We keep getting the same request from survey and inspection firms that buy from our catalogue. They want a quadcopter that stays up most of an hour with their own camera or scanner underneath, and that they can repair themselves. Please design one for 300 a year. It goes in the list as a 699 mm machine, measured diagonally from rotor axis to rotor axis. It lifts 2 kg, and hovers for 0.9 hours with 1 kg. With battery but no payload it should weigh no more than 4.2 kg. With the propellers off it must fit a case 620 mm square and 510 mm high inside.

It runs on the smart pack our customers already own: 22.2 V, 22 Ah, 75 x 74 x 188 mm, 1.93 kg. They change it by hand in the field, and it must stay put at 10 g. Payloads hang on four M3 screws at 66 x 58 mm. They are up to 120 mm wide and 190 mm tall, and want 5 V and 12 V at 1.5 A each, plus pack voltage at 8 A. Expect showers, and 3 g landings at full load. It should know its height over the ground when it comes down. A broken arm must be replaceable with hand tools and no soldering.

We have our own milling and turning, printers and a good assembly bench. Around us are the usual suppliers for castings, sheet metal, extrusions, mouldings, formed plastics, composites, springs, rubber, circuit boards and surface finishing.

---

**What 0.9 hours asks of the rotors**

The pack holds 22.2 V x 22 Ah = 488 Wh, so hover with 1 kg may take 540 W. I expect 3.8 kg ready to fly, which makes 4.8 kg, or 47 N.

On a 699 mm diagonal, neighbouring rotors stand 494 mm apart. Four 457 mm propellers leave 37 mm between discs and sweep 0.66 m². The ideal hover power is then 255 W, so a budget of 530 W asks 48% overall, electronics included. Propellers of 381 mm would need a fifth more, about 640 W, and end the flight after 0.77 hours. At 483 mm the discs would be 11 mm apart and would strike the corners of the nose, so 457 mm it is.

With 2 kg the machine weighs 57 N, or 14.2 N a rotor. I want twice that for control and gusts: 28.4 N.

**A pack with the airframe round it**

The pack is half the mass and has to slide out. Slung under a pair of centre plates, it adds the depth of the arms' layer to the height and pushes the payload down. On top, it takes the place of the autopilot and puts 1.9 kg above the arms.

Instead the pack runs through the middle, in a 76 x 75 mm chute. Two side frames, a deck and a tray form a box round it, and the arms fasten to its sides at the pack's own height. Autopilot and canopy sit above, the payload below.

A sprung acetal bolt rises 6 mm behind the pack, square to its push. The pack rides in over the bolt's 35° ramp, and two foam pads at the nose press it back onto the bolt. At 10 g the bolt takes 1.93 x 98 = 190 N, some 7.8 mm above its guide, which bends it at about 7 MPa. A strap would do the job too, but only as well as it was last tightened.

**Fixed arms on two rails**

The case takes the machine unfolded, so I leave out folding hinges. Each would have to carry full thrust without play: 28.4 N x 279 mm = 7.9 N·m.

The side frame is an extrusion with two outward rails 15 mm apart. The arm root has flats 14.94 mm apart, slides between the rails and takes two M3 screws from above and two from below. The rails' middles are 17 mm apart, so the moment loads each pair with about 450 N in shear. The root is alike above and below; turned over, it serves the other hand.

The arm is an 18 x 16 mm carbon tube. Where it leaves the root the lever is 223 mm and the stress 29 MPa. It is bonded and riveted at both ends, with stainless rivets because aluminium would corrode in wet carbon.

**A motor that plugs onto its controller**

I estimate 0.35 N·m a rotor in hover with 2 kg, and double at full thrust. A frameless outrunner set of 0.0273 N·m/A gives 0.41 N·m at its rated 15 A and 0.71 N·m at the controller's 26 A limit. Hover has a margin; full thrust has almost none. About 5,200 rpm needs 15 V of back EMF at 350 rpm/V, which a charged pack gives easily. But full thrust takes 381 W at the shaft and 75 W in the copper, which the controller's 21 A give only above 21.7 V, so a part-used pack falls short. The current limits, main plug and leads have to be sized for its lowest voltage.

A finished motor would bring three loose leads to solder. With our own base, bell and shaft round the bought set, the phases come down as three 2 mm pins, and the controller plugs on inside the pod. Its back lies on a thermal pad against the aluminium mount. Air enters from below through the light cover, rises past the windings and leaves by slots under the bell's closed top.

Two 695 bearings carry the shaft. The lower one is bonded under a shoulder and takes thrust plus the wave washer's push, 28.4 + 18 = 46 N. The upper one floats. The price is five faces held to 0.02 mm either way, so that the washer keeps its height.

**Legs, payload and mast**

Four legs under the motors would put 170 N / 4 = 43 N on each arm in a 3 g landing, half as much again as full thrust. Two legs from the side frames spare the arms. Each is a 16 x 14 mm carbon tube leaning 20°, on a 300 mm skid with foam sleeves. A steel pin across the clamp at either end keeps it from turning. In a level landing, with 85 N a leg and 90 mm of sideways lever, the tube sees 46 MPa.

The payload plate hangs 35 mm under the tray on four hooks. It is 2 mm aluminium, which takes clinch nuts at 66 x 58 mm. The radio sits on top of it. A small laser rangefinder underneath would be covered by most payloads, so it hangs from a printed bracket on the right leg, 23 mm outside the widest payload.

The GPS and compass stand on a mast, about 100 mm above the deck and away from the heavy currents.

**Currents and cables**

Each controller draws at most 21 A from the pack. With the electronics that makes 87 A, carried by 10 AWG leads and a 90 A anti-spark plug. The payload's 8 A would make it 95 A, so the autopilot is set to hold the total to 90 A. Pulling that plug cuts every drive.

The main leads run under the tray to a distribution board upright in the nose. Arm leads run inside the tubes and forward between the rails to plugs that hang below the board's cover. Signal leads climb through edged slots in the deck. Payload outlets are fused at 2 A for 5 V and 12 V, and at 10 A for pack voltage. Autopilot and radio have converters of their own.

**How 300 a year are made**

- The side frames need some 116 m of one extrusion a year, sawn and milled. The payload plate is cut by laser from sheet. The other structural aluminium is milled or turned, and all of it is anodised.
- The canopy is vacuum formed in ASA, with 3° of draft on its skirt.
- The board cover, the light covers and the pin carriers (moulded over their pins) justify small moulds.
- Brackets, lead clips and the terminal housing are printed in PA12.
- Tubes, propellers, motor sets, bearings, autopilot, GPS and radio are bought.

**Assembly and repair**

Sockets go on the side frames, these on the tray, then nose frame, board and deck. Each arm is built and run on the bench with its motor and controller, then slid between the rails. Payload plate, legs, autopilot and GPS follow. The canopy comes down over the plugged GPS lead through a slot in its rear. The propellers go on with the main plug pulled, and the plug goes in last.

To change an arm, pull the main plug, take off the canopy, pull the supply and signal plugs and undo four screws. A rear arm also has an aerial connector to unscrew, and its leads have to be drawn out past the front arm's root.

**Check against the brief**

- Diagonal 699 mm: met.
- Case: met, 554 x 554 x 458 mm without propellers.
- Mass up to 4.2 kg: 3.8 kg by estimate; to be weighed.
- Payload 2 kg: met on paper, with 114 N of thrust at 21.7 V against 57 N, or 109 N while the payload draws 8 A, which is 4% short of the twice I want and calls for a main plug and leads that carry 95 A, and more from a part-used pack; to be tested on a stand.
- Hover 0.9 hours: 488 / 530 = 0.92 hours, but that empties the pack, feeds no payload and leaves no landing reserve; to be tested. Missed with the payload on: its 5 V and 12 V take 25 W, and 488 / 555 = 0.88 hours. Its 8 A at pack voltage take another 178 W, and 488 / 733 = 0.67 hours. Less mass or better propellers must bring hover below 517 W for the first case, and lower still for a reserve; the second would need a pack too heavy for the 4.2 kg, so its current or its flight time must come down.
- Pack: fits with 1 mm of room each way and changes by hand. Holding at 10 g: to be tested.
- Payload room: met, on stand-offs of 3 mm or more that clear the plate's screw heads. There is 225 mm under the plate, and 136 mm between the legs at plate level.
- Payload supplies: 5 V and 12 V met in hover, with 3 A converters and 2 A fuses for 1.5 A. Pack voltage isn't shown: 8 A is 80% of its 10 A fuse, where 75% is usual for steady load, so it needs a larger one. At full thrust the payload's 8 A come on top of the 87 A, and the autopilot holds the total to the main plug's 90 A; to be tested.
- Height over the ground: met on paper. The rangefinder's lenses stand 29 mm outside a 120 mm wide payload and 116 mm above the foot of a 190 mm tall one. That leaves 14° free on the payload's side, and 13° toward the skid; a small laser's beam spreads by 2° or 3°.
- Arm change: met for a front arm, with hex keys. A rear arm also needs a small spanner, and drawing its plug past the front root is still to be tried.
- Showers: to be tested. The bearings are shielded, not sealed, and the boards have no coating in the model yet; both need that protection before release.
- 3 g landing: to be tested. Landing on the skids' ends twists each leg with 85 N x 150 mm x sin 20° = 4.4 N·m, too much to trust to the friction of single-screw clamps. The 3 mm pin across each clamp takes it, and presses on the tube's 1 mm wall with 4.4 N·m / 15 mm = 293 N, or 98 MPa. Such a landing also bends the skid tube at 85 N x 141 mm / 58 mm³ = 207 MPa, and the leg tube at its upper clamp at 14.2 N·m / 166 mm³ = 85 MPa.

Other weak spots:

- The machine can't fly on three rotors. It must not be flown over people, and its manual has to say so.
- In plan, the front blade tips pass 6 mm from the canopy's corners, and 8 mm from the board cover, which stands at their height. How far gusts and hard landings close these gaps is still to be worked out.
- The pack has to deliver 87 A at full thrust, 90 A with the payload drawing, which needs a test.
- The mast, a 5 x 3 mm rod with about 16 N/mm under 53 g, should ring near 87 Hz. In hover the rotors turn at 50 to 62 Hz, by payload, and their blades pass at 100 to 124 Hz; a 4 x 2 mm rod would ring near 60 Hz, amid the first. Full thrust, at 5,200 rpm, still meets the 87 Hz, so the mast must be stiffened: an 8 x 6 mm rod in wider sockets would ring near 200 Hz, above the blades' 173 Hz.

A running payload keeps the hover under 0.9 hours, and one that draws its full 8 A cuts it to 0.67: is that enough for your customers?

design.py (build123d, millimetres) builds the pieces and their assembly, and ends with product, the parts list, where each made piece names the folder of its shop programs. Its other words: bodies: what moves as one, the first standing still; joins: how the copies of a body hold; joints: a tree, each at 0 in the pose drawn; after: joints that move first; holds_by: the pair that keeps a setting, or hand, or load; stops: copies that meet at the end of a range; springs: their two ends; cables: drawn only; order: each copy with the way it comes from, and how far; show: about six seconds of the product at work; comes_out: pulls right out; carries: the load of its use; yearly: how many are made in a year; spec: the ratings, loads, sizes and flows of such a product; aside: pushed off its place meanwhile; drives: what moves each axis; tools: tool points with their payload; balances: it walks, flies, swims or balances; tolerances: datums, sizes and fits that matter, by piece. Part 1 of 3:

FILE: design.py
"""Industrial quadcopter, 699 mm wheelbase, fixed arms. The nose points to -y; the aircraft's left is +x."""
import functools
import math

from build123d import *


# ---- Layout
WHEELBASE = 699
ARM_ANGLE = 43  # from the x axis
ARM_Z = 303
DECK_Z = 340  # underside of the deck, rim of the canopy
CHUTE_W, CHUTE_H = 76, 75  # the battery's opening
FRONT_Y, REAR_Y, NOSE_Y = -96, 90, -104  # ends of the chute; front of the side frames' upper half
TRACK, LEG_LEAN = 310, 20
GLUE = 0.1  # on diameter, round a bonded tube; the motor's seats have half of it, the printed brackets three times
CORNER = 2.1  # inside corners of milled windows and pockets
CLEAR = {2: 2.4, 2.5: 2.9, 3: 3.4}  # clearance holes
PITCH = {2: 0.4, 2.5: 0.45, 3: 0.5}
CAP_HEAD = {2: (3.8, 1.5), 2.5: (4.5, 2), 3: (5.5, 2.5)}  # ISO 4762: head, key
BUTTON_HEAD = {2.5: (4.7, 1.4, 1.5), 3: (5.7, 1.65, 2)}  # ISO 7380: head, height, key
TAPPING_SCREW, TAPPING_HEAD, TAPPING_PILOT = (2.2, 6.5), (4.2, 1.8), 1.7
SUNK_HEAD, SUNK_SEAT = 6.7, 7.3  # ISO 10642 M3, and its countersink: the heads lie 0.3 under the faces on which the pack slides

# ---- Side frames: x from the chute's wall, z from the arms' axes
WEB, RAIL_OUT, RAIL_T, RAIL_GAP = 5, 18, 2, 15
CHORD, STRUT, POST, END_POST = 4, 2.4, 4, 7
ARM_POST_Y, LEG_PAD, TRUSS_KNEE = 66, 12, 16
RAIL_FULL_Y, RAIL_END = 76, 8  # the rails taper beyond this, to this width at the tail
RAIL_SLOT_X, RAIL_SLOT_W, RAIL_SLOT_Y = 11, 6, (15, 49)
DECK_SCREWS_Y = (-80, -52, 0, 39, 86.5)
TRAY_SCREWS_Y = (-92.5, -52, -9.5, 9.5, 52, 86.5)  # the middle pair leads the leg's moment into the tray
NOSE_SCREWS_Z = (315, 333)
SOCKET_KEY_HOLE = 6.5  # lets the leg socket's screw and its key through the upper rail
FRAME_THREAD = 6  # depth of the tapped holes

# ---- Deck and canopy: quarter outlines (x, y) about their own middle
CANOPY_Y, CANOPY_H, SKIRT_H, CANOPY_WALL, CANOPY_DRAFT, CANOPY_EDGE = -10, 39, 17, 1.4, 3, 2.2
CANOPY_RIM = ((43, 121), (65, 83), (65, 61), (56.5, 55))
CANOPY_SLOPES = (19.5, 19.5, 19, 9.5, 13.8)  # run of the end, corner, ear, step and waist facets
CANOPY_SCREWS_Y, CANOPY_SCREW_Z = (-46, 26), 7.5
HOOD_W, HOOD_H, HOOD_END, HOOD_HOLE_Z, MAST_NOTCH = 25, 14.5, 119.3, 23, 8
HOOD_HOLE, HOOD_SLOT, GPS_LEAD = 9, 4, 3  # the hole is slotted to the rim: the canopy comes down over the plugged lead, then the split grommet goes in
DECK_T, DECK_FLOOR, DECK_GAP, RIB = 3, 1, 2, 2.5
DECK_RIB_X, DECK_RIBS_Y = 21, (-65, -32, 32, 64.5)
DECK_BOSS = 5.5
DECK_BOSSES = ((10, 68.5, 270), (16.5, 42, 0), (30.5, 36, 270), (30.5, -36, 90), (16.5, -42, 0), (12.5, -69, 90))  # tapped M2.5, for accessories: x, y, way to their rib
DECK_NOSE_BOSS, DECK_WINDOW_Y = (12.5, -97), (-120, -106)
DECK_SLOT_X, DECK_SLOT_W, DECK_SLOTS_Y = 48.3, 7, ((-32, 12), (32, 43))
EAR_RIBS, ARM_KEY_HOLE = {-1: 79, 1: 75}, 3.5  # a straight key reaches each arm's upper screws past the rear ears' ribs, or by a hole
EDGING_T, EDGING_LIP = 0.6, 1  # lines the cable slots
POST_W, POST_L, POST_H, POST_FOOT, POST_STEP = 5, 13, 7.5, 2, 7  # canopy posts

# ---- Tray, latch and payload mount
TRAY_T, TRAY_EDGE, TRAY_BAR, TRAY_END = 3, 7.5, 3.5, 7
TRAY_BARS_Y, TRAY_TAIL_Y = (-29, 29), 62
LUG_X, LUG_T, LUG_BASE, LUG_DROP, LUG_R, LUG_ROOT = 37, 3, 24, 9, 3.5, 4.5
LATCH_W, LATCH_T, LATCH_BEVEL, LATCH_PLAY = 14, 10, 1.5, 0.3  # a sprung bolt that rises behind the pack, square to the pack's push
LATCH_UP, LATCH_TRAVEL, LATCH_RAMP = 6, 6.5, 35  # the pack rides in over the ramp; a thumb presses the bolt down, and the pads push the pack out onto it
LATCH_SPRING, SPRING_FREE, SPRING_COILS, SPRING_HOLE = (5, 0.5, 13), 17.5, 8, 5.4  # outside, wire, fitted length: 3.4 N shut, 8.3 N open
LATCH_PIN, LATCH_PIN_GRIP, LATCH_SLOT = 3, 0.02, 3.4  # the pin seats the spring, stops the bolt both ways and keeps it captive
BLOCK_W, BLOCK_H, BLOCK_Y, BLOCK_SCREW, BLOCK_THREAD, GUIDE_LEAD = 22, 15, 91.5, (7, 85), 10, 0.3
TRAY_REAR = REAR_Y - 0.5  # the bolt passes the tray's end
HOOK_W, HOOK_T, HOOK_SLOT = 8, 5, (4, 13, 15)  # slot: width, length, height of its middle
PAYLOAD_GAP, PLATE_SIZE, PLATE_T, PLATE_BORE = 35, (90, 70), 2, 14
PLATE_HOLES = ((28.5, 12),)
PLATE_SLOTS = ((0, 12, 40), (45, 12, 38), (90, 12, 30))  # angle, from, to
PLATE_SLOT_W = 3.2
PLATE_NUT_AT, CLINCH_SHANK, CLINCH_BODY = (33, 29), (4.2, 0.9), (6.3, 1.5)  # four clinch nuts M3 take the payload's stand-offs
RADIO_SIZE, RADIO_Y = (72, 48, 21), 1
RADIO_LIFT = 5  # M3 lock nuts for the slots slide in under the radio
RANGER_SIZE, RANGER_SCREW, RANGER_OUT, RANGER_Z = (34, 18, 12), (12, -3), 21, 160  # beside the right leg, where no payload covers it
RANGER_RING, RANGER_SHELF = (20, 16), 2.5  # its bracket: the ring's outside and length, the shelf's thickness

# ---- Nose: frame, distribution board and cover
NOSE_FRAME_W, NOSE_FRAME_Z, NOSE_FRAME_T, NOSE_FRAME_DEEP, NOSE_EAR = 96, (308, 339.5), 2, 8, 2
NOSE_ARCH_W, NOSE_ARCH_Z = 40, 331  # the way of the main leads
NOSE_VENTS, NOSE_VENT_PITCH, NOSE_VENT_SIZE, NOSE_VENT_DEEP = 5, 4, (4.4, 2), 2.3
NOSE_VENT_BLIND = 1.3  # the middle one stops short of the cover's screw
PDB_SIZE, PDB_T, PDB_Z = (91.4, 34), 2, 322
PDB_UPPER_W, PDB_STEP = 78, -3  # narrower between the cover's screws
PDB_SCREWS = ((23.5, -0.5), (32.5, 13))
OUTLETS = ((-18, "XT30", -10), (-0.5, "XT30", -10), (16.5, "XT60", -9))  # 5 V, 12 V, pack voltage: x, kind, height of the pins
XT = {"XT30": (10.2, 5.2, 5, 2), "XT60": (15.6, 8.1, 7.2, 3.5), "XT90": (21, 10.5, 11, 4.5)}  # Amass plugs: width, height, pole pitch, pin; the chamfered pole is minus
XT_SHROUD, XT_GRIP = 0.7, 0.02  # the shroud's wall; its push fit on the other half's nose
OUTLET_REACH = {"XT30": (4, 8, 14), "XT60": (2.5, 8.4, 15.4)}  # XT30PW and XT60PW: from the solder pins to the body, the nose and the mouth
OUTLET_MINUS = {"XT30": 1, "XT60": -1}  # the side of their chamfered pole
OUTLET_HOLE, OUTLET_PIN_OUT, WIRE_HOLE = {"XT30": 1.9, "XT60": 2.7}, 1, 2.2  # plated holes
ARM_SOCKET_AT, ARM_PLUG_L = {-1: (39, -6), 1: (29.5, -7.5)}, 10  # the front arms' on the board's face, the rear arms' on its back; the plugs hang below the cover
INLET_X, INLET_Z, INLET_HOLE = (-15, -6), 2, 4.8  # plus and minus of the main lead
TERMINAL_OUT, TERMINAL_BARREL = 6.5, (6.6, 5, 13)  # the lead's axis off the board; the crimp barrel: outside, from, to
INLET_WALL, INLET_PLAY, INLET_LIFT, INLET_GRIP = 1.2, 0.2, 1, 3  # the terminals' housing: it stands clear of the board's parts and grips each lead below its barrel
INLET_SCREW_Z, INLET_LUG = 335, 7
PDB_LEADS = ((25.5, 13.5), (16, -3.5))  # where the autopilot's and the radio's supply leave
COVER_Z, COVER_DEEP, COVER_BEVEL, COVER_WALL = (305, 339.7), 14, 6.5, 1.6
COVER_SCREW_X, COVER_SCREW_Z, COVER_SEAT, COVER_RECESS = 44, 324, 2, 5.2
PACK_SIZE = (CHUTE_W - 1, 188, CHUTE_H - 1)
PAD_SIZE, PAD_T, PAD_X, PAD_Z = (15, 13), 8, 28, 315  # the latched pack squeezes both by a quarter
STOP_SIZE, STOP_AT, STOP_GAP = (9, 8), (32.5, 327), 1  # two bosses beside the nose frame's screws stop the pack so far ahead of its latched place
MAIN_AT, MAIN_SOCKET_L, MAIN_PLUG_L, MAIN_MATE, MAIN_CUP = (-26, 82, 240), 20, 16, 12, 6  # the XT90 pair hangs free on its leads: the middle of its joint
MAIN_LEAD, CLIP_X, CLIP_LEADS_X, CLIP_DROP, CLIP_W, CLIP_TAB, CLIP_WALL = 5, -31.5, (7, 13.5), 5.2, 6, 2.5, 1.4  # a clip on each bar of the tray holds the main leads

# ---- Arms: x along the arm from where its axis meets the side frame
TUBE_D, TUBE_WALL, SLEEVE_D = 18, 1, 20.4
ROOT_L, ROOT_BORE_FROM, ROOT_WAY_D, ROOT_WAY_FROM = 56, 33, 12, 20
ROOT_SCREW_X, ROOT_SCREW_PITCH, ROOT_FORK, ROOT_FORK_H, ROOT_RIVET_X = 8.5, 11, 18, 6.5, 46
ROOT_SCREW, ROOT_SCREW_HOLE = 3, 3.2  # ISO 273, fine
ROOT_FLATS, ROOT_FLATS_L = RAIL_GAP - 0.06, RAIL_OUT - WEB + 0.3  # they slide between the rails
RIVET_D, RIVET_HOLE, RIVET_GRIP, RIVET_HEAD, RIVET_BULB, RIVET_MANDREL = 2.4, 2.5, 2.4, 5, 3.5, 1.55
BRACKET_X, BRACKET_L, BRACKET_D, BRACKET_W, ANTENNA_DROP = 144.5, 16, 20.4, 12.4, 15
ANTENNA_D, ANTENNA_TIP, ANTENNA_L, ANTENNA_OUT, ANTENNA_IN = 10, 7.6, 118, 15, 14
ANTENNA_KNUCKLE, ANTENNA_ROD, ANTENNA_RINGS_Z = 24, 8, (-1, -4, -7)
ANTENNA_BARREL, BRACKET_GRIP, BRACKET_SLIT = 9.5, 0.5, 3  # the slit bracket springs round the barrel
SMA_D, SMA_PITCH = 6.35, 0.706  # SMA, 1/4-36 UNS

# ---- Motor mount: origin where the arm's axis meets the motor's, neck toward -x
POD_D, POD_TOP, POD_BOTTOM, POD_BORE, POD_ROOF = 60, 10.5, -2, 56.4, 2
NECK_L, NECK_BORE_TO, NECK_FLARE, NECK_FLARE_R, NECK_SLOPE = 62, 43, 35, 11, 42
NECK_RIVET_X, NECK_WINDOW, NECK_SLIT_L = 49, 8, 8
NECK_WAY, NECK_WAY_Z, NECK_WAY_TO = (13, 8), 3.2, 26  # the leads pass with their plugs on
POD_STEP = 0.15  # at each deeper level, so that the cutter doesn't rub the finished wall
POD_HUB_D, POD_HUB_Z, POD_HUB_HOLE = 18.8, 5.5, 11.5
POD_REGISTER, POD_AIR_HOLE = 4, 5.5  # the register's floor clears the lower bearing; cooling air rises through the roof
ESC_D, ESC_T, ESC_Z, ESC_SCREW_Y, ESC_BOSS = 54, 1.6, 3, 20.5, 6
LAND_X, THERMAL_T, THERMAL_GAP = 17.5, 1, 0.7  # the controller's heat land; its pad is squeezed by 30%
PHASE_R, PHASE_ANGLES, PHASE_HOLE = 22.5, (-22.5, 0, 22.5), 4.2
PHASE_PIN, PHASE_CUP, PHASE_NECK = (2, 14), (1.4, 3), (1.6, 4, 5)  # 2 mm bullet pin; the solder cup for its end of the winding; the neck that the carrier's plastic fills: across, from, to
PHASE_WINDOW = 3  # the soldering iron's way through the carrier's plate to the open side of each cup; the joints are then varnished
PHASE_SOCKET, PHASE_SOCKET_HOLE = (3, 6), 3.1  # the controller plugs onto the three pins
ESC_SUPPLY_AT = (-20, 4)  # solder pads of the arm's pair
LENS_D, LENS_TOP, LENS_WAIST, LENS_BOTTOM, LENS_FOOT_D, LENS_WALL = 56, -0.5, -6.5, -11, 49, 1.4
LENS_DRAIN, LENS_INLETS, LENS_INLET_D, LENS_INLET_R = 2, 6, 3.5, 5.5  # cooling air enters from below, out of the rain
SLIT, EAR_W, EAR_L, EAR_OFFSET = 1.5, 8, 6.5, 2.8  # every clamp: slit, across both ears, along the tube, screw beyond the sleeve
RING_D, RING_BORE, EAR_R, EAR_ROOT = 22.8, SLEEVE_D + 0.05, 3, 1.6

# ---- Motor: z from the top of the mount
BEARING = (5, 13, 4)  # 695: journal j5, a light press fit drawn at its nominal size
BEARING_PLAY = 0.02  # both seats G7: the lower outer ring is bonded under the base's shoulder and takes the thrust, the upper one floats
JOURNAL_BAND, SEAT_BAND, STACK_BAND = (-0.002, 0.003), (0.006, 0.024), 0.02  # j5 and G7 on the bearing's sizes; plus or minus on each face that sets the wave washer's height
WAVE_WASHER = (12.6, 10, 0.2, 0.7)  # outside, inside, sheet, fitted height before the balls' play lets it out. It lifts the rotor, as the thrust does: the upper bearing carries 18 N at any throttle, the lower 17 to 46 N
CREEP_RING, CREEP_GROOVE = (13, 1), (14.7, 1.3)  # an O-ring, squeezed by 15%, keeps the floating ring from creeping in its seat
BEARING_INNER, BEARING_SHIELD, BEARINGS_Z, SPACER_BORE = 7.6, 10.4, (-3.8, 4.8), BEARING[0] + 0.1
BASE_SPIGOT, BASE_SPIGOT_L, BASE_FLANGE, BASE_H, BASE_SHOULDER, BASE_PCD, BASE_AIR_HOLE = 16, 3.6, 36, 9, 10.5, 25, 6.5
KEY_W, KEY_R, KEY_ANGLE, KEY_PLAY = 3, 16.3, 30, 0.1  # one keyway in the base clocks the stator and the pin carrier: width, centre of its round floor
CARRIER_RING, CARRIER_LIFT = (17.05, 18.9), 0.2  # radii; it lies under the stator's back iron, just clear of the mount
CARRIER_R, CARRIER_SPAN, CARRIER_Z, CARRIER_ROOM = 25, 30, (-1, 0.4), 0.2  # its plate under the coils, to each side in degrees; sunk into the mount
CARRIER_BOSS, CARRIER_BOSS_Z = (3.9, 3.7), -6.7  # three bosses clock the motor in the mount, insulate the pins and seal on the thermal pad
STATOR_D, STATOR_BORE, STATOR_Z, STATOR_H, SLOTS, COIL_OUT = 55, 34, 1.9, 5, 24, 1.3
AIR_GAP, MAGNETS, MAGNET_SIZE, ROTOR_BORE, ROTOR_Z = 0.3, 28, (1.3, 5, 5.4), 58.2, (0.5, 8.4)
BELL_UNDER, BELL_TOP, BELL_RIM_BORE, BELL_SPIGOT_Z, BELL_BEVEL = 9.6, 11, 56, 5.3, 0.8
BELL_BAND_Z, BELL_NOTCH_W, BELL_NOTCH_LEAD = 7.4, MAGNET_SIZE[1] + 0.6, 0.2  # the spigot is a closed band, with a tooth between each two magnets: 0.3 clear of them all round, which the glue fills
HUB_D, HUB_Z, VENTS, VENT_CUTTER, VENT_R = 18, 15, 8, 20, 35.5
SHAFT_SEAT, SHAFT_COLLAR, COLLAR_RECESS, COLLAR_T, PILOT_D, PILOT_L, SHAFT_END = 7, 7.8, 8, 1, 4, 5, -5.4
SHAFT_GRIP = 0.03  # the seat's oversize, ground to h5, in the bell's H7 bore: it stays tight in a hot bell
CLIP_GROOVE, CLIP_SLOT, CLIP_T = 4.8, 0.7, 0.6  # DIN 471, 5 mm shaft

# ---- Propeller
PROP_D, PROP_HUB, PROP_SCREW_X = 457, (26, 21, 3.5), 6
BLADE = (  # radius, leading edge y and z, trailing edge y and z, thickness
    (22, 9.8, 0, -9.8, 0, 3.2), (29, 10.2, 0.6, -12, -2.4, 3.2), (37, 10.8, 1.4, -17, -7, 3.1), (45, 11.6, 2, -22.5, -11.2, 3),
    (53, 12.4, 2.4, -26.3, -13, 2.9), (62, 13.2, 2.6, -28.6, -13.2, 2.8), (77, 14.5, 2.6, -29.7, -11.6, 2.6), (93, 15.2, 2.5, -28.8, -9.2, 2.4),
    (112, 15.6, 2.3, -26.2, -6.9, 2.2), (141, 15.3, 2, -21.3, -4.4, 1.9), (173, 14.6, 1.8, -15.5, -2.5, 1.6), (200, 13.8, 1.7, -10.2, -1.3, 1.3),
    (216, 12.6, 1.8, -7.1, -0.4, 1.1), (224, 9, 2.4, -5.4, 0.9, 0.9), (PROP_D / 2, 1.5, 3.6, -4.4, 3, 0.7))
PROP_PLATE, PROP_PLATE_BEVEL, PROP_PLATE_FLOOR = (25, 13, 3.2), 1.5, 1.5
ROTORS = (("front right", -1, -1, 1, -40), ("front left", 1, -1, -1, 45), ("rear left", 1, 1, 1, -48.5), ("rear right", -1, 1, -1, 53))  # side, end, +1 anticlockwise, blade angle

# ---- Landing gear: z along the leg from the skid's axis
LEG_D, LEG_L, LEG_FROM, LEG_SEAT, LEG_SLEEVE = 16, 280, 7, 16.1, 18.5
LEG_PIN, LEG_PIN_IN, LEG_PIN_GRIP = (3, 18), 10, 0.02  # a pin across each clamp keeps the leg from turning; it lies so far from the tube's end
SOCKET_FROM, SOCKET_WEB, SOCKET_WEB_FROM, SOCKET_SCREW_Y, SOCKET_SCREW_Z, SOCKET_TOP_X = 264, 15, 15, 4, 273, 50.5
TEE_H, TEE_NOSE_R, TEE_SHOULDER, CLAMP_SLIT_L = 27, 6.5, 6, 13
SKID_D, SKID_L, FOAM_D, FOAM_BORE, FOAM_END = 10, 300, 20, 9, 152.5  # the foam is stretched onto the tube

# ---- Mast, GPS and autopilot
MAST_AT, MAST_D, MAST_L, MAST_GRIP = (-20, 105), 5, 82, 9
FOOT_SIZE, FOOT_SCREW_X, FOOT_D, FOOT_H, FOOT_BEVEL = (19.5, 6, 3), 6.5, 7, 22, 0.3
PLATFORM_D, PLATFORM_T, PLATFORM_STEM, PLATFORM_H = 28, 1.5, 7, 12
GPS_D, GPS_H, GPS_PAD, GPS_LAMP_W, GPS_LAMP_L = 65, 16, 1, 7, 11
GPS_SEAM_Z, GPS_BOOT_AT, GPS_BOOT = 7, (2, 18), (4.5, 10)
PILOT_SIZE, PILOT_CUBE, DAMPER_SIZE, DAMPER_Y = (44, 94, 16), (38, 38, 15), (34, 20, 4), 18
SIGNAL_PLUG, SIGNAL_IN, PORT_Z = (8.75, 4.15, 7), 4.5, 8  # JST GH, six poles
PORTS = ((1, -7), (1, 5), (-1, -7), (-1, 5), (1, 37.5), (-1, 37.5))  # side and y: four controllers, radio, rangefinder

# ---- Worked out
MOTOR_XY = WHEELBASE / 2 / math.sqrt(2)
COS, SIN = math.cos(math.radians(ARM_ANGLE)), math.sin(math.radians(ARM_ANGLE))
FRAME_X = CHUTE_W / 2 + WEB
FRAME_SCREW_X = FRAME_X - WEB / 2
ARM_L = (MOTOR_XY - FRAME_X) / COS
ROOT_Y = MOTOR_XY - ARM_L * SIN
ROOT_SCREWS_Y = [ROOT_Y + ROOT_SCREW_X * SIN / COS + k * ROOT_SCREW_PITCH / 2 for k in (-1, 1)]
TUBE_L = round(ARM_L - NECK_BORE_TO - ROOT_BORE_FROM)
TRAY_Z = DECK_Z - CHUTE_H
RAIL_Z = RAIL_GAP / 2 + RAIL_T
PLATE_Z = TRAY_Z - TRAY_T - PAYLOAD_GAP
HOOK_X = LUG_X + LUG_T + HOOK_T / 2
PDB_Y = NOSE_Y - NOSE_FRAME_DEEP
PACK_Y = REAR_Y - PACK_SIZE[1]
STOP_H = PACK_Y - STOP_GAP - NOSE_Y
LATCH_Y = REAR_Y + LATCH_T / 2
LATCH_PIN_Z = -LATCH_SPRING[2] - LATCH_PIN / 2  # from the tray's floor
POST_X = CANOPY_RIM[-1][0] - DECK_GAP - POST_W / 2
PILOT_Z = DECK_Z + DECK_FLOOR + DAMPER_SIZE[2]
MAST_Z = DECK_Z + DECK_T + FOOT_H - MAST_GRIP
PLATFORM_Z = MAST_Z + MAST_L - MAST_GRIP
GPS_Z = PLATFORM_Z + PLATFORM_H + GPS_PAD
LEG = Pos(TRACK / 2, 0, FOAM_D / 2) * Rot(0, -LEG_LEAN, 0)
SOCKET = LEG * Pos(0, 0, SOCKET_FROM)
SOCKET_PIN_Z, TEE_PIN_Z = LEG_FROM + LEG_L - LEG_PIN_IN - SOCKET_FROM, TEE_H - LEG_FROM - LEG_PIN_IN  # from each clamp's mouth
HOOD = Pos(0, HOOD_END, HOOD_HOLE_Z) * Rot(CANOPY_DRAFT - 90, 0, 0)  # the end of the hood, in the canopy
UP = (Align.CENTER, Align.CENTER, Align.MIN)
DOWN = (Align.CENTER, Align.CENTER, Align.MAX)


# ---- Sketch helpers
def both(points):
    """Each point and its mirror image across x = 0."""
    return [(s * x, y) for x, y in points for s in (1, -1)]


def four(points):
    """Each point in all four quadrants."""
    return [(x, s * y) for x, y in both(points) for s in (1, -1)]


def whole(quarter):
    """A doubly symmetric outline, anticlockwise, from its quarter."""
    half = [(x, -y) for x, y in quarter] + list(quarter[::-1])
    return half + [(-x, -y) for x, y in half]


def inset(points, by):
    """The polygon with each side moved inward; side k ends at point k."""
    count = len(points)
    by = by if isinstance(by, (list, tuple)) else [by] * count
    hand = math.copysign(1, sum(points[k - 1][0] * p[1] - p[0] * points[k - 1][1] for k, p in enumerate(points)))
    sides = []
    for k, (x, y) in enumerate(points):
        dx, dy = x - points[k - 1][0], y - points[k - 1][1]
        a, b = -hand * dy / math.hypot(dx, dy), hand * dx / math.hypot(dx, dy)
        sides.append((a, b, a * x + b * y + by[k]))
    return [((c * e - b * f) / (a * e - b * d), (a * f - c * d) / (a * e - b * d)) for (a, b, c), (d, e, f) in zip(sides, sides[1:] + sides[:1])]


def box(x0, x1, y0, y1):
    return [(x0, y0), (x1, y0), (x1, y1), (x0, y1)]


def outline(points, radius=0):
    """A polygon as a sketch, with rounded corners."""
    with BuildSketch() as sketch:
        Polygon(*(points if sum(points[k - 1][0] * p[1] - p[0] * points[k - 1][1] for k, p in enumerate(points)) > 0 else points[::-1]), align=None)
        if radius:
            fillet(sketch.vertices(), radius)
    return sketch.sketch


def corners_of(sketch):
    """The vertices at which a sketch's outline kinks."""
    ends = [(edge @ t, edge % t) for edge in sketch.edges() for t in (0, 1)]
    meeting = {v: [way for at, way in ends if (at - Vector(v)).length < 1e-4] for v in sketch.vertices()}
    return [v for v, (a, b) in meeting.items() if a.cross(b).length > 0.01]


def turned(profile):
    """A profile of (radius, z) as a sketch to revolve about z."""
    return Plane.XZ * outline(profile)


def across(at, way):
    """A place from which a hole runs along the given way."""
    return Plane(at, z_dir=-Vector(way)).location


# ---- Body
def side_frame_outline():
    """The side frame seen from the side, in (y, z)."""
    low, high = TRAY_Z - ARM_Z, DECK_Z - ARM_Z
    return [(FRONT_Y, low), (REAR_Y, low), (REAR_Y, high), (NOSE_Y, high), (NOSE_Y, RAIL_GAP / 2), (FRONT_Y, RAIL_GAP / 2 + NOSE_Y - FRONT_Y)]


def truss_windows():
    """The windows between posts, chords and struts, in (y, z)."""
    near, top, bottom = RAIL_Z + 1, DECK_Z - ARM_Z - CHORD, TRAY_Z - ARM_Z + CHORD
    inner, outer = ARM_POST_Y - POST / 2, ARM_POST_Y + POST / 2
    bays = [(-outer, NOSE_Y + END_POST + 1, NOSE_Y + END_POST + 1, top), (-inner, -TRUSS_KNEE, -END_POST / 2, top), (inner, TRUSS_KNEE, END_POST / 2, top), (outer, REAR_Y - END_POST, REAR_Y - END_POST, top),
            (-outer, FRONT_Y + END_POST, FRONT_Y + END_POST, bottom), (-inner, -LEG_PAD, -LEG_PAD, bottom), (inner, LEG_PAD, LEG_PAD, bottom), (outer, REAR_Y - END_POST, REAR_Y - END_POST, bottom)]
    windows = []
    for post, knee, end, chord in bays:  # each strut runs from the arm's post to the knee on the chord
        rail = math.copysign(near, chord)
        windows.append(inset([(post, rail), (post, chord), (knee, chord)], [STRUT / 2, 0, 0]))
        far = [(post, rail), (knee, chord), (end, chord), (end, rail)] if knee != end else [(post, rail), (knee, chord), (end, rail)]
        windows.append(inset(far, [0, STRUT / 2] + [0] * (len(far) - 2)))
    half = RAIL_GAP / 2 - 1
    windows += [box(s * LEG_PAD, s * RAIL_SLOT_Y[1], -half, half) for s in (-1, 1)]  # the web stays whole behind the leg
    return [outline(w, CORNER) for w in windows]


def rail_plan():
    """The rails seen from above."""
    return [(0, NOSE_Y), (WEB, NOSE_Y), (WEB, FRONT_Y), (RAIL_OUT, -RAIL_FULL_Y), (RAIL_OUT, RAIL_FULL_Y), (RAIL_END, REAR_Y), (0, REAR_Y)]


def side_frame_section():
    """The extrusion, in (x, z)."""
    rails = [p for z in (-RAIL_Z, RAIL_GAP / 2) for p in ((WEB, z), (RAIL_OUT, z), (RAIL_OUT, z + RAIL_T), (WEB, z + RAIL_T))]
    return [(0, TRAY_Z - ARM_Z), (WEB, TRAY_Z - ARM_Z), *rails, (WEB, DECK_Z - ARM_Z), (0, DECK_Z - ARM_Z)]


def rail_slots():
    with BuildSketch() as slots:
        with Locations(*[(RAIL_SLOT_X, s * sum(RAIL_SLOT_Y) / 2) for s in (-1, 1)]):
            SlotOverall(RAIL_SLOT_Y[1] - RAIL_SLOT_Y[0], RAIL_SLOT_W, rotation=90)
    return slots.sketch


@functools.cache
def make_left_frame():
    low, high, socket_x = TRAY_Z - ARM_Z, DECK_Z - ARM_Z, SOCKET_TOP_X - CHUTE_W / 2
    with BuildPart() as frame:
        extrude(Plane.XZ * outline(side_frame_section()), amount=-NOSE_Y, both=True)
        extrude(Plane.YZ * outline(side_frame_outline()), amount=RAIL_OUT, mode=Mode.INTERSECT)
        extrude(outline(rail_plan()), amount=CHUTE_H, both=True, mode=Mode.INTERSECT)
        for window in truss_windows():
            extrude(Plane.YZ * window, amount=WEB, mode=Mode.SUBTRACT)
        extrude(rail_slots(), amount=RAIL_Z, both=True, mode=Mode.SUBTRACT)
        with Locations(*[(WEB + ROOT_SCREW_X, s * y) for y in ROOT_SCREWS_Y for s in (-1, 1)]):
            Cylinder(ROOT_SCREW_HOLE / 2, 2 * RAIL_Z, mode=Mode.SUBTRACT)
        with Locations((socket_x, 0)):
            Cylinder(CLEAR[3] / 2, RAIL_Z, align=DOWN, mode=Mode.SUBTRACT)
            Cylinder(SOCKET_KEY_HOLE / 2, RAIL_Z, align=UP, mode=Mode.SUBTRACT)
        with Locations(*[across((0, s * SOCKET_SCREW_Y, SOCKET_SCREW_Z - ARM_Z), (1, 0, 0)) for s in (-1, 1)]):
            CounterSinkHole(CLEAR[3] / 2, SUNK_SEAT / 2, WEB, 90)
        with Locations(*[(WEB / 2, y, high) for y in DECK_SCREWS_Y], *[across((WEB / 2, y, low), (0, 0, 1)) for y in TRAY_SCREWS_Y]):
            Hole(2.5 / 2, FRAME_THREAD + 1)
        with Locations(*[across((WEB / 2, NOSE_Y, z - ARM_Z), (0, 1, 0)) for z in NOSE_SCREWS_Z]):
            Hole(2.5 / 2, FRAME_THREAD)
    return frame.part


def make_right_frame():
    with BuildPart() as frame:
        add(make_left_frame())
        mirror(about=Plane.YZ, mode=Mode.REPLACE)
    return frame.part


def deck_outline():
    return [(x, y + CANOPY_Y) for x, y in inset(whole(CANOPY_RIM), DECK_GAP)]


def deck_pockets():
    """The thin panels between the ribs."""
    ends = [y for _, y in deck_outline()]
    stations = [min(ends) + RIB, *DECK_RIBS_Y, max(ends) - FOOT_SIZE[1] + RIB / 2]
    with BuildSketch() as pockets:
        for a, b in zip(stations, stations[1:]):
            for x0, x1 in ((-CHUTE_W / 2, -DECK_RIB_X - RIB / 2), (-DECK_RIB_X + RIB / 2, DECK_RIB_X - RIB / 2), (DECK_RIB_X + RIB / 2, CHUTE_W / 2)):
                add(outline(box(x0, x1, a + RIB / 2, b - RIB / 2)))
        with Locations((0, DECK_NOSE_BOSS[1])):
            Rectangle(2 * DECK_RIB_X, RIB, mode=Mode.SUBTRACT)
        with Locations(*both([DECK_NOSE_BOSS])):
            Circle(DECK_BOSS / 2, mode=Mode.SUBTRACT)
        for x, y, angle in DECK_BOSSES:
            with Locations(Pos(x, y) * Rot(0, 0, angle), Pos(-x, y) * Rot(0, 0, 180 - angle)):
                Circle(DECK_BOSS / 2, mode=Mode.SUBTRACT)
                Rectangle(DECK_BOSS - 1, DECK_BOSS, align=(Align.MIN, Align.CENTER), mode=Mode.SUBTRACT)
        fillet(corners_of(pockets.sketch_local), CORNER)
    return pockets.sketch


def deck_windows():
    """The open ears, the cable slots and the two windows over the distribution board."""
    (_, _), (ear, far), (_, near), _ = CANOPY_RIM
    side, tip, slope = FRAME_X + 1.5, ear - DECK_GAP - RIB, (CANOPY_RIM[0][1] - far) / (ear - CANOPY_RIM[0][0])
    knee = far - 2.5
    with BuildSketch() as windows:
        for sx in (1, -1):
            for sy, rib in EAR_RIBS.items():
                start = rib + RIB / 2
                for points in (box(side, tip, near + 4, rib - RIB / 2), [(side, start), (tip + (knee - start) / slope if sy < 0 else tip, start), *[(tip, knee)] * (sy > 0), (side, knee + (tip - side) * slope)]):
                    add(outline([(sx * x, sy * y + CANOPY_Y) for x, y in points], CORNER))
            add(outline(box(sx * (DECK_RIB_X + RIB), sx * (CHUTE_W / 2 - 1), *DECK_WINDOW_Y), CORNER))
            for y0, y1 in DECK_SLOTS_Y:
                with Locations((sx * DECK_SLOT_X, (y0 + y1) / 2)):
                    SlotOverall(y1 - y0, DECK_SLOT_W, rotation=90)
    return windows.sketch


def arm_key_holes():
    return both([(FRAME_X + ROOT_SCREW_X, -y) for y in ROOT_SCREWS_Y])


def post_screws():
    return both([(POST_X, y + math.copysign(POST_STEP, CANOPY_Y - y)) for y in CANOPY_SCREWS_Y])


def deck_tapped():
    return both([DECK_NOSE_BOSS, *(boss[:2] for boss in DECK_BOSSES)]) + post_screws() + [(MAST_AT[0] + s * FOOT_SCREW_X, MAST_AT[1]) for s in (-1, 1)]


def make_deck():
    with BuildPart() as deck:
        extrude(outline(deck_outline(), 3), amount=DECK_T)
        extrude(Pos(0, 0, DECK_FLOOR) * deck_pockets(), amount=DECK_T, mode=Mode.SUBTRACT)
        extrude(deck_windows(), amount=DECK_T, mode=Mode.SUBTRACT)
        with Locations(*both([(FRAME_SCREW_X, y) for y in DECK_SCREWS_Y])):
            Hole(CLEAR[2.5] / 2)
        with Locations(*deck_tapped()):
            Hole(2.5 / 2)
        with Locations(*arm_key_holes()):
            Hole(ARM_KEY_HOLE / 2)
    return deck.part


def tray_section():
    """The channel, in (x, z), its floor's top at z = 0."""
    half = [(LUG_X, -TRAY_T), (LUG_X, -TRAY_T - LUG_DROP - LUG_R), (LUG_X + LUG_T, -TRAY_T - LUG_DROP - LUG_R), (LUG_X + LUG_T, -TRAY_T), (FRAME_X, -TRAY_T), (FRAME_X, 0)]
    return half + [(-x, z) for x, z in half[::-1]]


def tray_side():
    """The tray seen from the side, in (y, z): its floor and the hooks' lugs."""
    with BuildSketch() as side:
        add(outline(box(FRONT_Y, TRAY_REAR, -TRAY_T, 0)))
        for y in TRAY_BARS_Y:
            add(outline([(y - LUG_BASE / 2, -TRAY_T), (y, -TRAY_T - LUG_DROP - LUG_R * 1.5), (y + LUG_BASE / 2, -TRAY_T)]))
        fillet(side.vertices().group_by(Axis.Y)[0], LUG_R - 0.5)
        fillet([v for v in side.vertices() if abs(v.Y + TRAY_T) < 0.01 and FRONT_Y < v.X < TRAY_REAR], LUG_ROOT)
    return side.sketch


def lug_windows():
    with BuildSketch() as windows:
        for y in TRAY_BARS_Y:
            add(outline([(y - LUG_BASE / 3, -TRAY_T - 1), (y - LUG_BASE / 6, -TRAY_T - 5.5), (y + LUG_BASE / 6, -TRAY_T - 5.5), (y + LUG_BASE / 3, -TRAY_T - 1)], 1.3))
    return windows.sketch


def tray_windows():
    """Three bays, each braced by a cross; the tail's keeps a floor for the latch."""
    x, stations = FRAME_X - TRAY_EDGE, [FRONT_Y + TRAY_END, *TRAY_BARS_Y, TRAY_TAIL_Y - TRAY_BAR]
    windows = []
    for a, b in zip(stations, stations[1:]):
        corners = box(-x, x, a + TRAY_BAR / 2, b - TRAY_BAR / 2)
        windows += [inset([corners[k - 1], corners[k], (0, (a + b) / 2)], [TRAY_BAR / 2, 0, TRAY_BAR / 2]) for k in range(4)]
    windows += [box(s * (BLOCK_W / 2 + 1), s * x, TRAY_TAIL_Y, REAR_Y - TRAY_END) for s in (1, -1)]
    windows.append(box(-BLOCK_W / 2 + 2, BLOCK_W / 2 - 2, TRAY_TAIL_Y, BLOCK_Y - BLOCK_W / 2 - 1.5))
    return [outline(w, CORNER) for w in windows]


def clip_screws():
    return [(CLIP_X, y) for y in TRAY_BARS_Y]


def make_tray():
    with BuildPart() as tray:
        extrude(Plane.XZ * outline(tray_section()), amount=-FRONT_Y, both=True)
        extrude(Plane.YZ * tray_side(), amount=FRAME_X, both=True, mode=Mode.INTERSECT)
        extrude(Plane.YZ * lug_windows(), amount=FRAME_X, both=True, mode=Mode.SUBTRACT)
        for window in tray_windows():
            extrude(window, amount=-TRAY_T, mode=Mode.SUBTRACT)
        with Locations(*both([(FRAME_SCREW_X, y) for y in TRAY_SCREWS_Y])):
            Hole(CLEAR[2.5] / 2)
        with Locations(*both([BLOCK_SCREW])):
            CounterSinkHole(CLEAR[3] / 2, SUNK_SEAT / 2, counter_sink_angle=90)
        with Locations(*clip_screws()):
            Hole(2.5 / 2)
        with Locations(*[across((0, y, -TRAY_T - LUG_DROP), (1, 0, 0)) for y in TRAY_BARS_Y]):
            Hole(2.5 / 2)
    return tray.part


def nose_frame_ears():
    """The raised ends that carry the cover, and the board's bosses; x across, y up from the board's middle."""
    with BuildSketch() as ears:
        for s in (1, -1):
            add(outline(box(s * (NOSE_FRAME_W / 2 - NOSE_EAR), s * NOSE_FRAME_W / 2, *(z - PDB_Z for z in NOSE_FRAME_Z))))
        with Locations(*both([(COVER_SCREW_X, COVER_SCREW_Z - PDB_Z)])):
            Circle(DECK_BOSS / 2)
        fillet([v for v in ears.vertices() if abs(v.Y + PDB_Z - COVER_SCREW_Z) < DECK_BOSS / 2 and abs(abs(v.X) - NOSE_FRAME_W / 2 + NOSE_EAR) < 0.01], 1.6)
        with Locations(*both(PDB_SCREWS)):
            Circle(DECK_BOSS / 2)
    return ears.sketch


def nose_arch():
    """The way of the main leads, open below."""
    return outline(box(-NOSE_ARCH_W / 2, NOSE_ARCH_W / 2, NOSE_FRAME_Z[0] - PDB_Z - 2 * CORNER - 1, NOSE_ARCH_Z - PDB_Z), CORNER)


def pack_stops():
    with BuildSketch() as stops:
        with Locations(*both([(STOP_AT[0], STOP_AT[1] - PDB_Z)])):
            RectangleRounded(*STOP_SIZE, 1.5)
    return stops.sketch


def nose_vents():
    """The slots in each side wall: y and z of the middle, and depth."""
    steps = [k - (NOSE_VENTS - 1) / 2 for k in range(NOSE_VENTS)]
    return [(COVER_SCREW_Z - PDB_Z + NOSE_VENT_PITCH * step, (NOSE_FRAME_T + NOSE_FRAME_DEEP) / 2, NOSE_VENT_DEEP if step else NOSE_VENT_BLIND) for step in steps]


def make_nose_frame():
    with BuildPart() as frame:
        extrude(outline(box(-NOSE_FRAME_W / 2, NOSE_FRAME_W / 2, *(z - PDB_Z for z in NOSE_FRAME_Z))), amount=NOSE_FRAME_T)
        extrude(nose_frame_ears(), amount=NOSE_FRAME_DEEP)
        extrude(pack_stops(), amount=-STOP_H)
        extrude(nose_arch(), amount=NOSE_FRAME_T, mode=Mode.SUBTRACT)
        for y, z, deep in nose_vents():
            with BuildSketch(Plane.YZ.offset(NOSE_FRAME_W / 2), Plane.YZ.offset(-NOSE_FRAME_W / 2)):
                with Locations((y, z)):
                    SlotOverall(*NOSE_VENT_SIZE, rotation=90)
            extrude(amount=deep, both=True, mode=Mode.SUBTRACT)
        with Locations(*both([(FRAME_SCREW_X, z - PDB_Z) for z in NOSE_SCREWS_Z])):
            Hole(CLEAR[2.5] / 2)
        with Locations(*both([*PDB_SCREWS, (COVER_SCREW_X, COVER_SCREW_Z - PDB_Z)])):
            Hole(2.5 / 2)
        with Locations((INLET_X[0], INLET_SCREW_Z - PDB_Z)):
            Hole(CLEAR[2] / 2)
    return frame.part


def make_inlet_housing():
    """It covers both terminals, parts them and holds them parallel, also while they are soldered. z runs from the board toward the pack; its lug bears on the nose frame."""
    barrel, _, end = TERMINAL_BARREL
    pole, room = (INLET_X[1] - INLET_X[0]) / 2, (barrel + INLET_PLAY) / 2
    half, roof, screw_y = pole + room + INLET_WALL, TERMINAL_OUT + barrel / 2, INLET_SCREW_Z - PDB_Z - INLET_Z
    with BuildPart() as housing:
        extrude(Pos(0, 0, INLET_LIFT) * outline(box(-half, half, -end - INLET_GRIP, room + INLET_WALL), 1), amount=roof + INLET_WALL - INLET_LIFT)
        with BuildSketch(Plane.XY.offset(INLET_LIFT)):
            SlotCenterPoint((pole, screw_y / 2), (pole, screw_y), INLET_LUG)
        extrude(amount=NOSE_FRAME_DEEP - NOSE_FRAME_T - INLET_LIFT)
        with BuildSketch(Plane.XZ.offset(-room)):
            with Locations(*both([(pole, 0)])):
                SlotOverall(2 * roof, 2 * room, rotation=90)
        extrude(amount=end + room + INLET_PLAY, mode=Mode.SUBTRACT)
        with BuildSketch(Plane.XZ.offset(end)):
            with Locations(*both([(pole, TERMINAL_OUT)])):
                Circle(MAIN_LEAD / 2)
                Rectangle(0.7 * MAIN_LEAD, TERMINAL_OUT, align=(Align.CENTER, Align.MAX))
        extrude(amount=INLET_GRIP, mode=Mode.SUBTRACT)
        with Locations((pole, screw_y)):
            Hole(TAPPING_PILOT / 2)
    return housing.part


def latch_guide():
    """The bolt's way through the block."""
    with BuildSketch() as guide:
        with Locations((0, LATCH_Y - BLOCK_Y)):
            RectangleRounded(LATCH_W + LATCH_PLAY, LATCH_T + LATCH_PLAY, CORNER)
    return guide.sketch


BLOCK_HOLES, BLOCK_PIN_AT = both([(BLOCK_SCREW[0], BLOCK_SCREW[1] - BLOCK_Y)]), (0, LATCH_Y - BLOCK_Y, LATCH_PIN_Z + TRAY_T)


def make_latch_block():
    with BuildPart() as block:
        with BuildSketch():
            RectangleRounded(BLOCK_W, BLOCK_W, 1.5)
            add(latch_guide(), mode=Mode.SUBTRACT)
        extrude(amount=-BLOCK_H)
        chamfer(block.faces().sort_by(Axis.Z)[-1].inner_wires()[0].edges(), GUIDE_LEAD)
        with Locations(*BLOCK_HOLES):
            Hole(3 / 2, BLOCK_THREAD)
        with Locations(across(BLOCK_PIN_AT, (1, 0, 0))):
            Hole((LATCH_PIN - LATCH_PIN_GRIP) / 2)
    return block.part


def latch_side():
    """The bolt from the side, in (y, z) from its middle at the tray's floor."""
    half, foot = LATCH_T / 2, -TRAY_T - BLOCK_H
    return outline([(-half, foot), (half, foot), (half, 0), (half - LATCH_UP / math.tan(math.radians(LATCH_RAMP)), LATCH_UP), (-half, LATCH_UP)])


def latch_slot():
    with BuildSketch() as slot:
        with Locations((0, LATCH_PIN_Z + LATCH_TRAVEL / 2)):
            SlotOverall(LATCH_TRAVEL + LATCH_PIN, LATCH_SLOT, rotation=90)
    return slot.sketch


def make_latch():
    with BuildPart() as latch:
        with BuildSketch(Plane.XY.offset(LATCH_UP)) as section:
            Rectangle(LATCH_W, LATCH_T)
            chamfer(section.vertices(), LATCH_BEVEL)
        extrude(amount=-LATCH_UP - TRAY_T - BLOCK_H)
        extrude(Plane.YZ * latch_side(), amount=LATCH_W, both=True, mode=Mode.INTERSECT)
        extrude(Plane.YZ * latch_slot(), amount=LATCH_W, both=True, mode=Mode.SUBTRACT)
        Cylinder(SPRING_HOLE / 2, TRAY_T + BLOCK_H, align=DOWN, mode=Mode.SUBTRACT)
    return latch.part


def make_latch_spring():
    outside, wire, fitted = LATCH_SPRING
    return make_tube(outside, fitted, wire)


def make_battery_pad():
    with BuildPart() as pad:
        with BuildSketch():
            RectangleRounded(*PAD_SIZE, 2)
        extrude(amount=PAD_T)
    return pad.part

def make_lead_clip():
    """Its top bears on the tray; the soft main leads are pushed in through the slits."""
    reach = MAIN_LEAD / 2 + CLIP_WALL
    with BuildPart() as clip:
        with BuildSketch(Plane.XZ):
            add(outline(box(-CLIP_W / 2, CLIP_LEADS_X[0], -CLIP_TAB, 0)))
            add(outline(box(CLIP_LEADS_X[0] - reach, CLIP_LEADS_X[1] + reach, -CLIP_DROP - MAIN_LEAD / 2 - 0.5, 0), 1))
            with Locations(*[(x, -CLIP_DROP) for x in CLIP_LEADS_X]):
                Circle(MAIN_LEAD / 2, mode=Mode.SUBTRACT)
                Rectangle(0.7 * MAIN_LEAD, MAIN_LEAD, align=(Align.CENTER, Align.MAX), mode=Mode.SUBTRACT)
        extrude(amount=CLIP_W / 2, both=True)
        Hole(CLEAR[2.5] / 2)
    return clip.part


# ---- Covers
def canopy_levels(wall):
    """Outline and height at the rim, the shoulder and the top; with a wall, of the room inside."""
    end, corner, ear, step, waist = CANOPY_SLOPES
    runs = [end, corner, ear, step, waist, step, ear, corner] * 2
    lean, rise = SKIRT_H * math.tan(math.radians(CANOPY_DRAFT)), CANOPY_H - SKIRT_H
    knee = wall * math.tan(math.atan(end / rise) / 2)
    top = [lean + run * (1 - (wall - knee) / rise) + wall for run in runs]
    return [(inset(whole(CANOPY_RIM), by), z) for by, z in ((wall, 0), (lean + wall, SKIRT_H - knee), (top, CANOPY_H - wall))]


def canopy_hood(wall):
    """The bulge from whose end the GPS lead leaves."""
    with BuildPart() as hood:
        with BuildSketch(Plane.XZ.offset(-HOOD_END - 2)):
            with Locations((0, SKIRT_H)):
                Ellipse(HOOD_W / 2 - wall, HOOD_H - wall)
        extrude(amount=CANOPY_SLOPES[0] + 2 + wall)
        split(bisect_by=Plane(HOOD).offset(-wall), keep=Keep.BOTTOM)
        fillet(hood.faces().sort_by(Axis.Y)[-1].edges(), CANOPY_EDGE - wall)
    return hood.part


def canopy_body(wall=0):
    """The faceted shape with its cable hood: the outside, or with a wall the room under it."""
    with BuildPart() as body:
        loft([Pos(0, 0, z) * outline(points) for points, z in canopy_levels(wall)], ruled=True)
        fillet([e for e in body.edges() if e.center().Z > 0.1], CANOPY_EDGE - wall)
        add(canopy_hood(wall))
    return body.part


def make_canopy():
    with BuildPart() as canopy:
        add(canopy_body())
        add(canopy_body(CANOPY_WALL), mode=Mode.SUBTRACT)
        with BuildSketch():
            SlotCenterPoint((MAST_AT[0], MAST_AT[1] - CANOPY_Y + MAST_NOTCH), (MAST_AT[0], MAST_AT[1] - CANOPY_Y), MAST_NOTCH)
        extrude(amount=CANOPY_H, mode=Mode.SUBTRACT)
        with Locations(HOOD):
            Hole(HOOD_HOLE / 2, 2 * CANOPY_WALL)
        with BuildSketch(Plane.XZ.offset(-HOOD_END)):
            SlotOverall(2 * HOOD_HOLE_Z, HOOD_SLOT, rotation=90)
        extrude(amount=2 * CANOPY_WALL, both=True, mode=Mode.SUBTRACT)
        with Locations(*[across((0, y - CANOPY_Y, CANOPY_SCREW_Z), (1, 0, 0)) for y in CANOPY_SCREWS_Y]):
            Hole(CLEAR[3] / 2)
    return canopy.part


def post_side():
    """The canopy post from the side; x along the deck from the canopy's screw."""
    end = POST_L - POST_W / 2 - 0.5
    with BuildSketch() as side:
        add(outline([(end - POST_L, 0), (end, 0), (end, POST_FOOT), (POST_L - end, POST_FOOT), (POST_L - end, POST_H), (end - POST_L, POST_H)]))
        fillet(side.vertices().group_by(Axis.Y)[-1], 2)
        fillet(side.vertices().group_by(Axis.Y)[1].sort_by(Axis.X)[0], 1.6)
    return side.sketch


def make_canopy_post():
    with BuildPart() as post:
        extrude(post_side(), amount=POST_W / 2, both=True)
        with Locations((0, CANOPY_SCREW_Z - DECK_T)):
            Hole(2.5 / 2)
        with Locations(across((POST_STEP, 0, 0), (0, 1, 0))):
            Hole(CLEAR[2.5] / 2)
    return post.part


def cover_body(wall=0):
    """The board cover's outside, or its room; z forward from its rim, y up from the board's middle."""
    half, lean = NOSE_FRAME_W / 2, math.tan(math.radians(1))
    side = [(half, 0), (half - (COVER_DEEP - COVER_BEVEL) * lean, COVER_DEEP - COVER_BEVEL), (half - COVER_BEVEL, COVER_DEEP)]
    plan = inset(side + [(-x, z) for x, z in side[::-1]], [0] + [wall] * 5)
    low, high = (z - PDB_Z for z in COVER_Z)
    with BuildPart() as body:
        extrude(Plane.XZ * outline(plan), amount=high - low, both=True)
        fillet([e for e in body.edges().filter_by(Axis.Y) if e.center().Z > 1], 2.4 - wall)
        if not wall:
            extrude(Plane.YZ * outline([(low, 0), (high, 0), (high - COVER_DEEP * lean, COVER_DEEP), (low + COVER_DEEP * lean, COVER_DEEP)]), amount=half, both=True, mode=Mode.INTERSECT)
    return body.part


def cover_notch(wall=0):
    """The two recesses in which the cover's screws sit, or with a wall the plastic round them."""
    with BuildPart() as notch:
        with BuildSketch(Plane.XY.offset(0 if wall else COVER_SEAT)):
            with Locations(*both([(COVER_SCREW_X + 2 * wall, COVER_SCREW_Z - PDB_Z)])):
                SlotCenterToCenter(4 * wall, COVER_RECESS + 2 * wall) if wall else Circle(COVER_RECESS / 2)
        extrude(amount=COVER_DEEP + 1, taper=-0.7)
    return notch.part


def cover_room():
    with BuildPart() as room:
        add(cover_body(COVER_WALL))
        add(cover_notch(0.6 * COVER_WALL), mode=Mode.SUBTRACT)
        fillet([e for e in room.edges(Select.NEW) if e.center().Z > 0.1], 0.5)
    return room.part


def make_board_cover():
    with BuildPart() as cover:
        add(cover_body())
        add(cover_room(), mode=Mode.SUBTRACT)
        add(cover_notch(), mode=Mode.SUBTRACT)
        with Locations(*both([(COVER_SCREW_X, COVER_SCREW_Z - PDB_Z)])):
            Hole(CLEAR[2.5] / 2)
    return cover.part


def lens_profile(wall=0):
    """The light cover's outside, or its room, in (radius, z)."""
    points = [(0, LENS_BOTTOM), (LENS_FOOT_D / 2, LENS_BOTTOM), (LENS_D / 2 - 0.2, LENS_WAIST), (LENS_D / 2, LENS_TOP), (0, LENS_TOP)]
    with BuildSketch() as profile:
        add(outline(inset(points, [0, wall, wall, wall, 0])))
        fillet([v for v in profile.vertices() if v.X > 1 and v.Y < LENS_TOP - 1], 3 - wall)
    return Plane.XZ * profile.sketch


def make_light_cover():
    seat, top = LENS_TOP, ESC_Z - ESC_T
    with BuildPart() as cover:
        revolve(lens_profile(), Axis.Z)
        revolve(lens_profile(LENS_WALL), Axis.Z, mode=Mode.SUBTRACT)
        with Locations((0, ESC_SCREW_Y), (0, -ESC_SCREW_Y)):  # hollow posts that press the controller onto its bosses
            with Locations((0, 0, LENS_BOTTOM + 0.5)):
                Cone(3.6, 3.3, top - LENS_BOTTOM - 0.5, align=UP)
            with Locations((0, 0, LENS_BOTTOM)):
                Cone(2.35, 2.1, seat - LENS_BOTTOM, align=UP, mode=Mode.SUBTRACT)
            Hole(CLEAR[2] / 2)
        fillet([e for e in cover.edges() if abs(e.center().Z - LENS_BOTTOM - LENS_WALL) < 0.01 and e.length < 25], 0.5)
        Hole(LENS_DRAIN / 2)
        with PolarLocations(LENS_INLET_R, LENS_INLETS):
            Hole(LENS_INLET_D / 2)
    return cover.part


# ---- Arm
def on_root(out, along):
    """A point of the arm root, given square to the side frame and along it."""
    return (out * COS + along * SIN, along * COS - out * SIN)


def root_holes():
    return [on_root(ROOT_SCREW_X, y - ROOT_Y) for y in ROOT_SCREWS_Y]


def make_arm_root():
    """Alike above and below: turned over, it serves the other hand."""
    slant = Plane((0, 0, 0), x_dir=(SIN, COS, 0), z_dir=(COS, -SIN, 0))
    bore, wall = (TUBE_D + GLUE) / 2, SLEEVE_D / 2
    with BuildPart() as root:
        revolve(outline([(-wall, 0), (ROOT_WAY_FROM, 0), (ROOT_WAY_FROM, ROOT_WAY_D / 2), (ROOT_BORE_FROM, ROOT_WAY_D / 2), (ROOT_BORE_FROM, bore), (ROOT_L - 0.4, bore),
                         (ROOT_L, bore + 0.4), (ROOT_L, wall - 0.3), (ROOT_L - 0.3, wall), (-wall, wall)]), Axis.X)
        split(bisect_by=slant)
        with BuildSketch(slant):
            with Locations((0, RAIL_GAP), (0, -RAIL_GAP)):
                Rectangle(4 * SLEEVE_D, 2 * RAIL_GAP - ROOT_FLATS)
        extrude(amount=ROOT_FLATS_L, mode=Mode.SUBTRACT)
        with BuildSketch(slant):
            Rectangle(4 * SLEEVE_D, ROOT_FORK_H)  # the wires' way out
        extrude(amount=ROOT_FORK, mode=Mode.SUBTRACT)
        with Locations(*root_holes()):
            Hole(ROOT_SCREW / 2)
        with Locations(across((ROOT_RIVET_X, -wall, 0), (0, 1, 0))):
            Hole(RIVET_HOLE / 2, 3)
    return root.part


def make_tube(outside, length, wall=1):
    with BuildPart() as tube:
        with BuildSketch():
            Circle(outside / 2)
            Circle(outside / 2 - wall, mode=Mode.SUBTRACT)
        extrude(amount=length)
    return tube.part


def make_arm_tube(side):
    """Along z from the root; its mount's rivet lies on -x, its root's on the given side."""
    with BuildPart() as tube:
        add(make_tube(TUBE_D, TUBE_L, TUBE_WALL))
        with Locations(across((0, side * TUBE_D / 2, ROOT_RIVET_X - ROOT_BORE_FROM), (0, -side, 0)), across((-TUBE_D / 2, 0, ARM_L - NECK_RIVET_X - ROOT_BORE_FROM), (1, 0, 0))):
            Hole(RIVET_HOLE / 2, 3)
    return tube.part


def neck_radius(x):
    """The neck flares into the pod."""
    return SLEEVE_D / 2 + NECK_FLARE_R - math.sqrt(NECK_FLARE_R**2 - min(max(x + NECK_FLARE, 0), NECK_FLARE_R) ** 2)


def neck_underside():
    """What is cut away under the neck and the pod, in (x, z)."""
    return [(-NECK_SLOPE - 3, -SLEEVE_D / 2 - 3 * (SLEEVE_D / 2 + POD_BOTTOM) / (NECK_SLOPE - POD_D / 2)), (-POD_D / 2 - 0.5, POD_BOTTOM), (POD_D, POD_BOTTOM), (POD_D, -SLEEVE_D), (-NECK_SLOPE - 3, -SLEEVE_D)]


def pod_bosses():
    with BuildSketch() as bosses:
        with Locations((0, ESC_SCREW_Y + ESC_BOSS), (0, -ESC_SCREW_Y - ESC_BOSS)):
            SlotCenterToCenter(2 * ESC_BOSS, ESC_BOSS, rotation=90)
    return bosses.sketch


def pod_room(z):
    """The pod's hollow at that height, between its bosses, its heat land and its hub."""
    wall = POD_BORE / 2 - POD_STEP * ((z > ESC_Z) + (z > ESC_Z + THERMAL_GAP))
    with BuildSketch() as room:
        Circle(wall)
        if z > ESC_Z:
            add(pod_bosses(), mode=Mode.SUBTRACT)
        if z > ESC_Z + THERMAL_GAP:
            add(outline(box(LAND_X, POD_D, -POD_D, POD_D)), mode=Mode.SUBTRACT)
        if z > ESC_Z:
            fillet([v for v in room.vertices() if v.X**2 + v.Y**2 > (wall - 0.1) ** 2 and abs(v.Y) > 1], CORNER)
        if z > POD_HUB_Z:
            Circle(POD_HUB_D / 2, mode=Mode.SUBTRACT)
    return room.sketch


def polar(radius, angles):
    return [(radius * math.cos(math.radians(a)), radius * math.sin(math.radians(a))) for a in angles]


def carrier_plate(room=0):
    """The pin carrier's plate; with room, its pocket in the mount."""
    with BuildSketch() as plate:
        Circle(CARRIER_R + room)
        Circle(CARRIER_RING[0] - room, mode=Mode.SUBTRACT)
        add(outline(inset([(0, 0), *polar(2 * CARRIER_R, (-CARRIER_SPAN, CARRIER_SPAN))], -room)), mode=Mode.INTERSECT)
        fillet(corners_of(plate.sketch_local), CORNER - CARRIER_ROOM + room)
    return plate.sketch


POD_LEVELS = (ESC_Z, ESC_Z + THERMAL_GAP, POD_HUB_Z, POD_TOP - POD_ROOF)
BASE_SCREWS, AIR_HOLES = polar(BASE_PCD / 2, range(45, 360, 90)), polar(BASE_PCD / 2, range(0, 360, 90))
FLARE_END = -NECK_FLARE + 0.85 * NECK_FLARE_R


def neck_profile():
    with BuildSketch() as profile:
        with BuildLine():
            Polyline((FLARE_END, neck_radius(FLARE_END)), (FLARE_END, 0), (-NECK_L, 0), (-NECK_L, SLEEVE_D / 2), (-NECK_FLARE, SLEEVE_D / 2))
            TangentArc((-NECK_FLARE, SLEEVE_D / 2), (FLARE_END, neck_radius(FLARE_END)), tangent=(1, 0))
        make_face()
    return profile.sketch
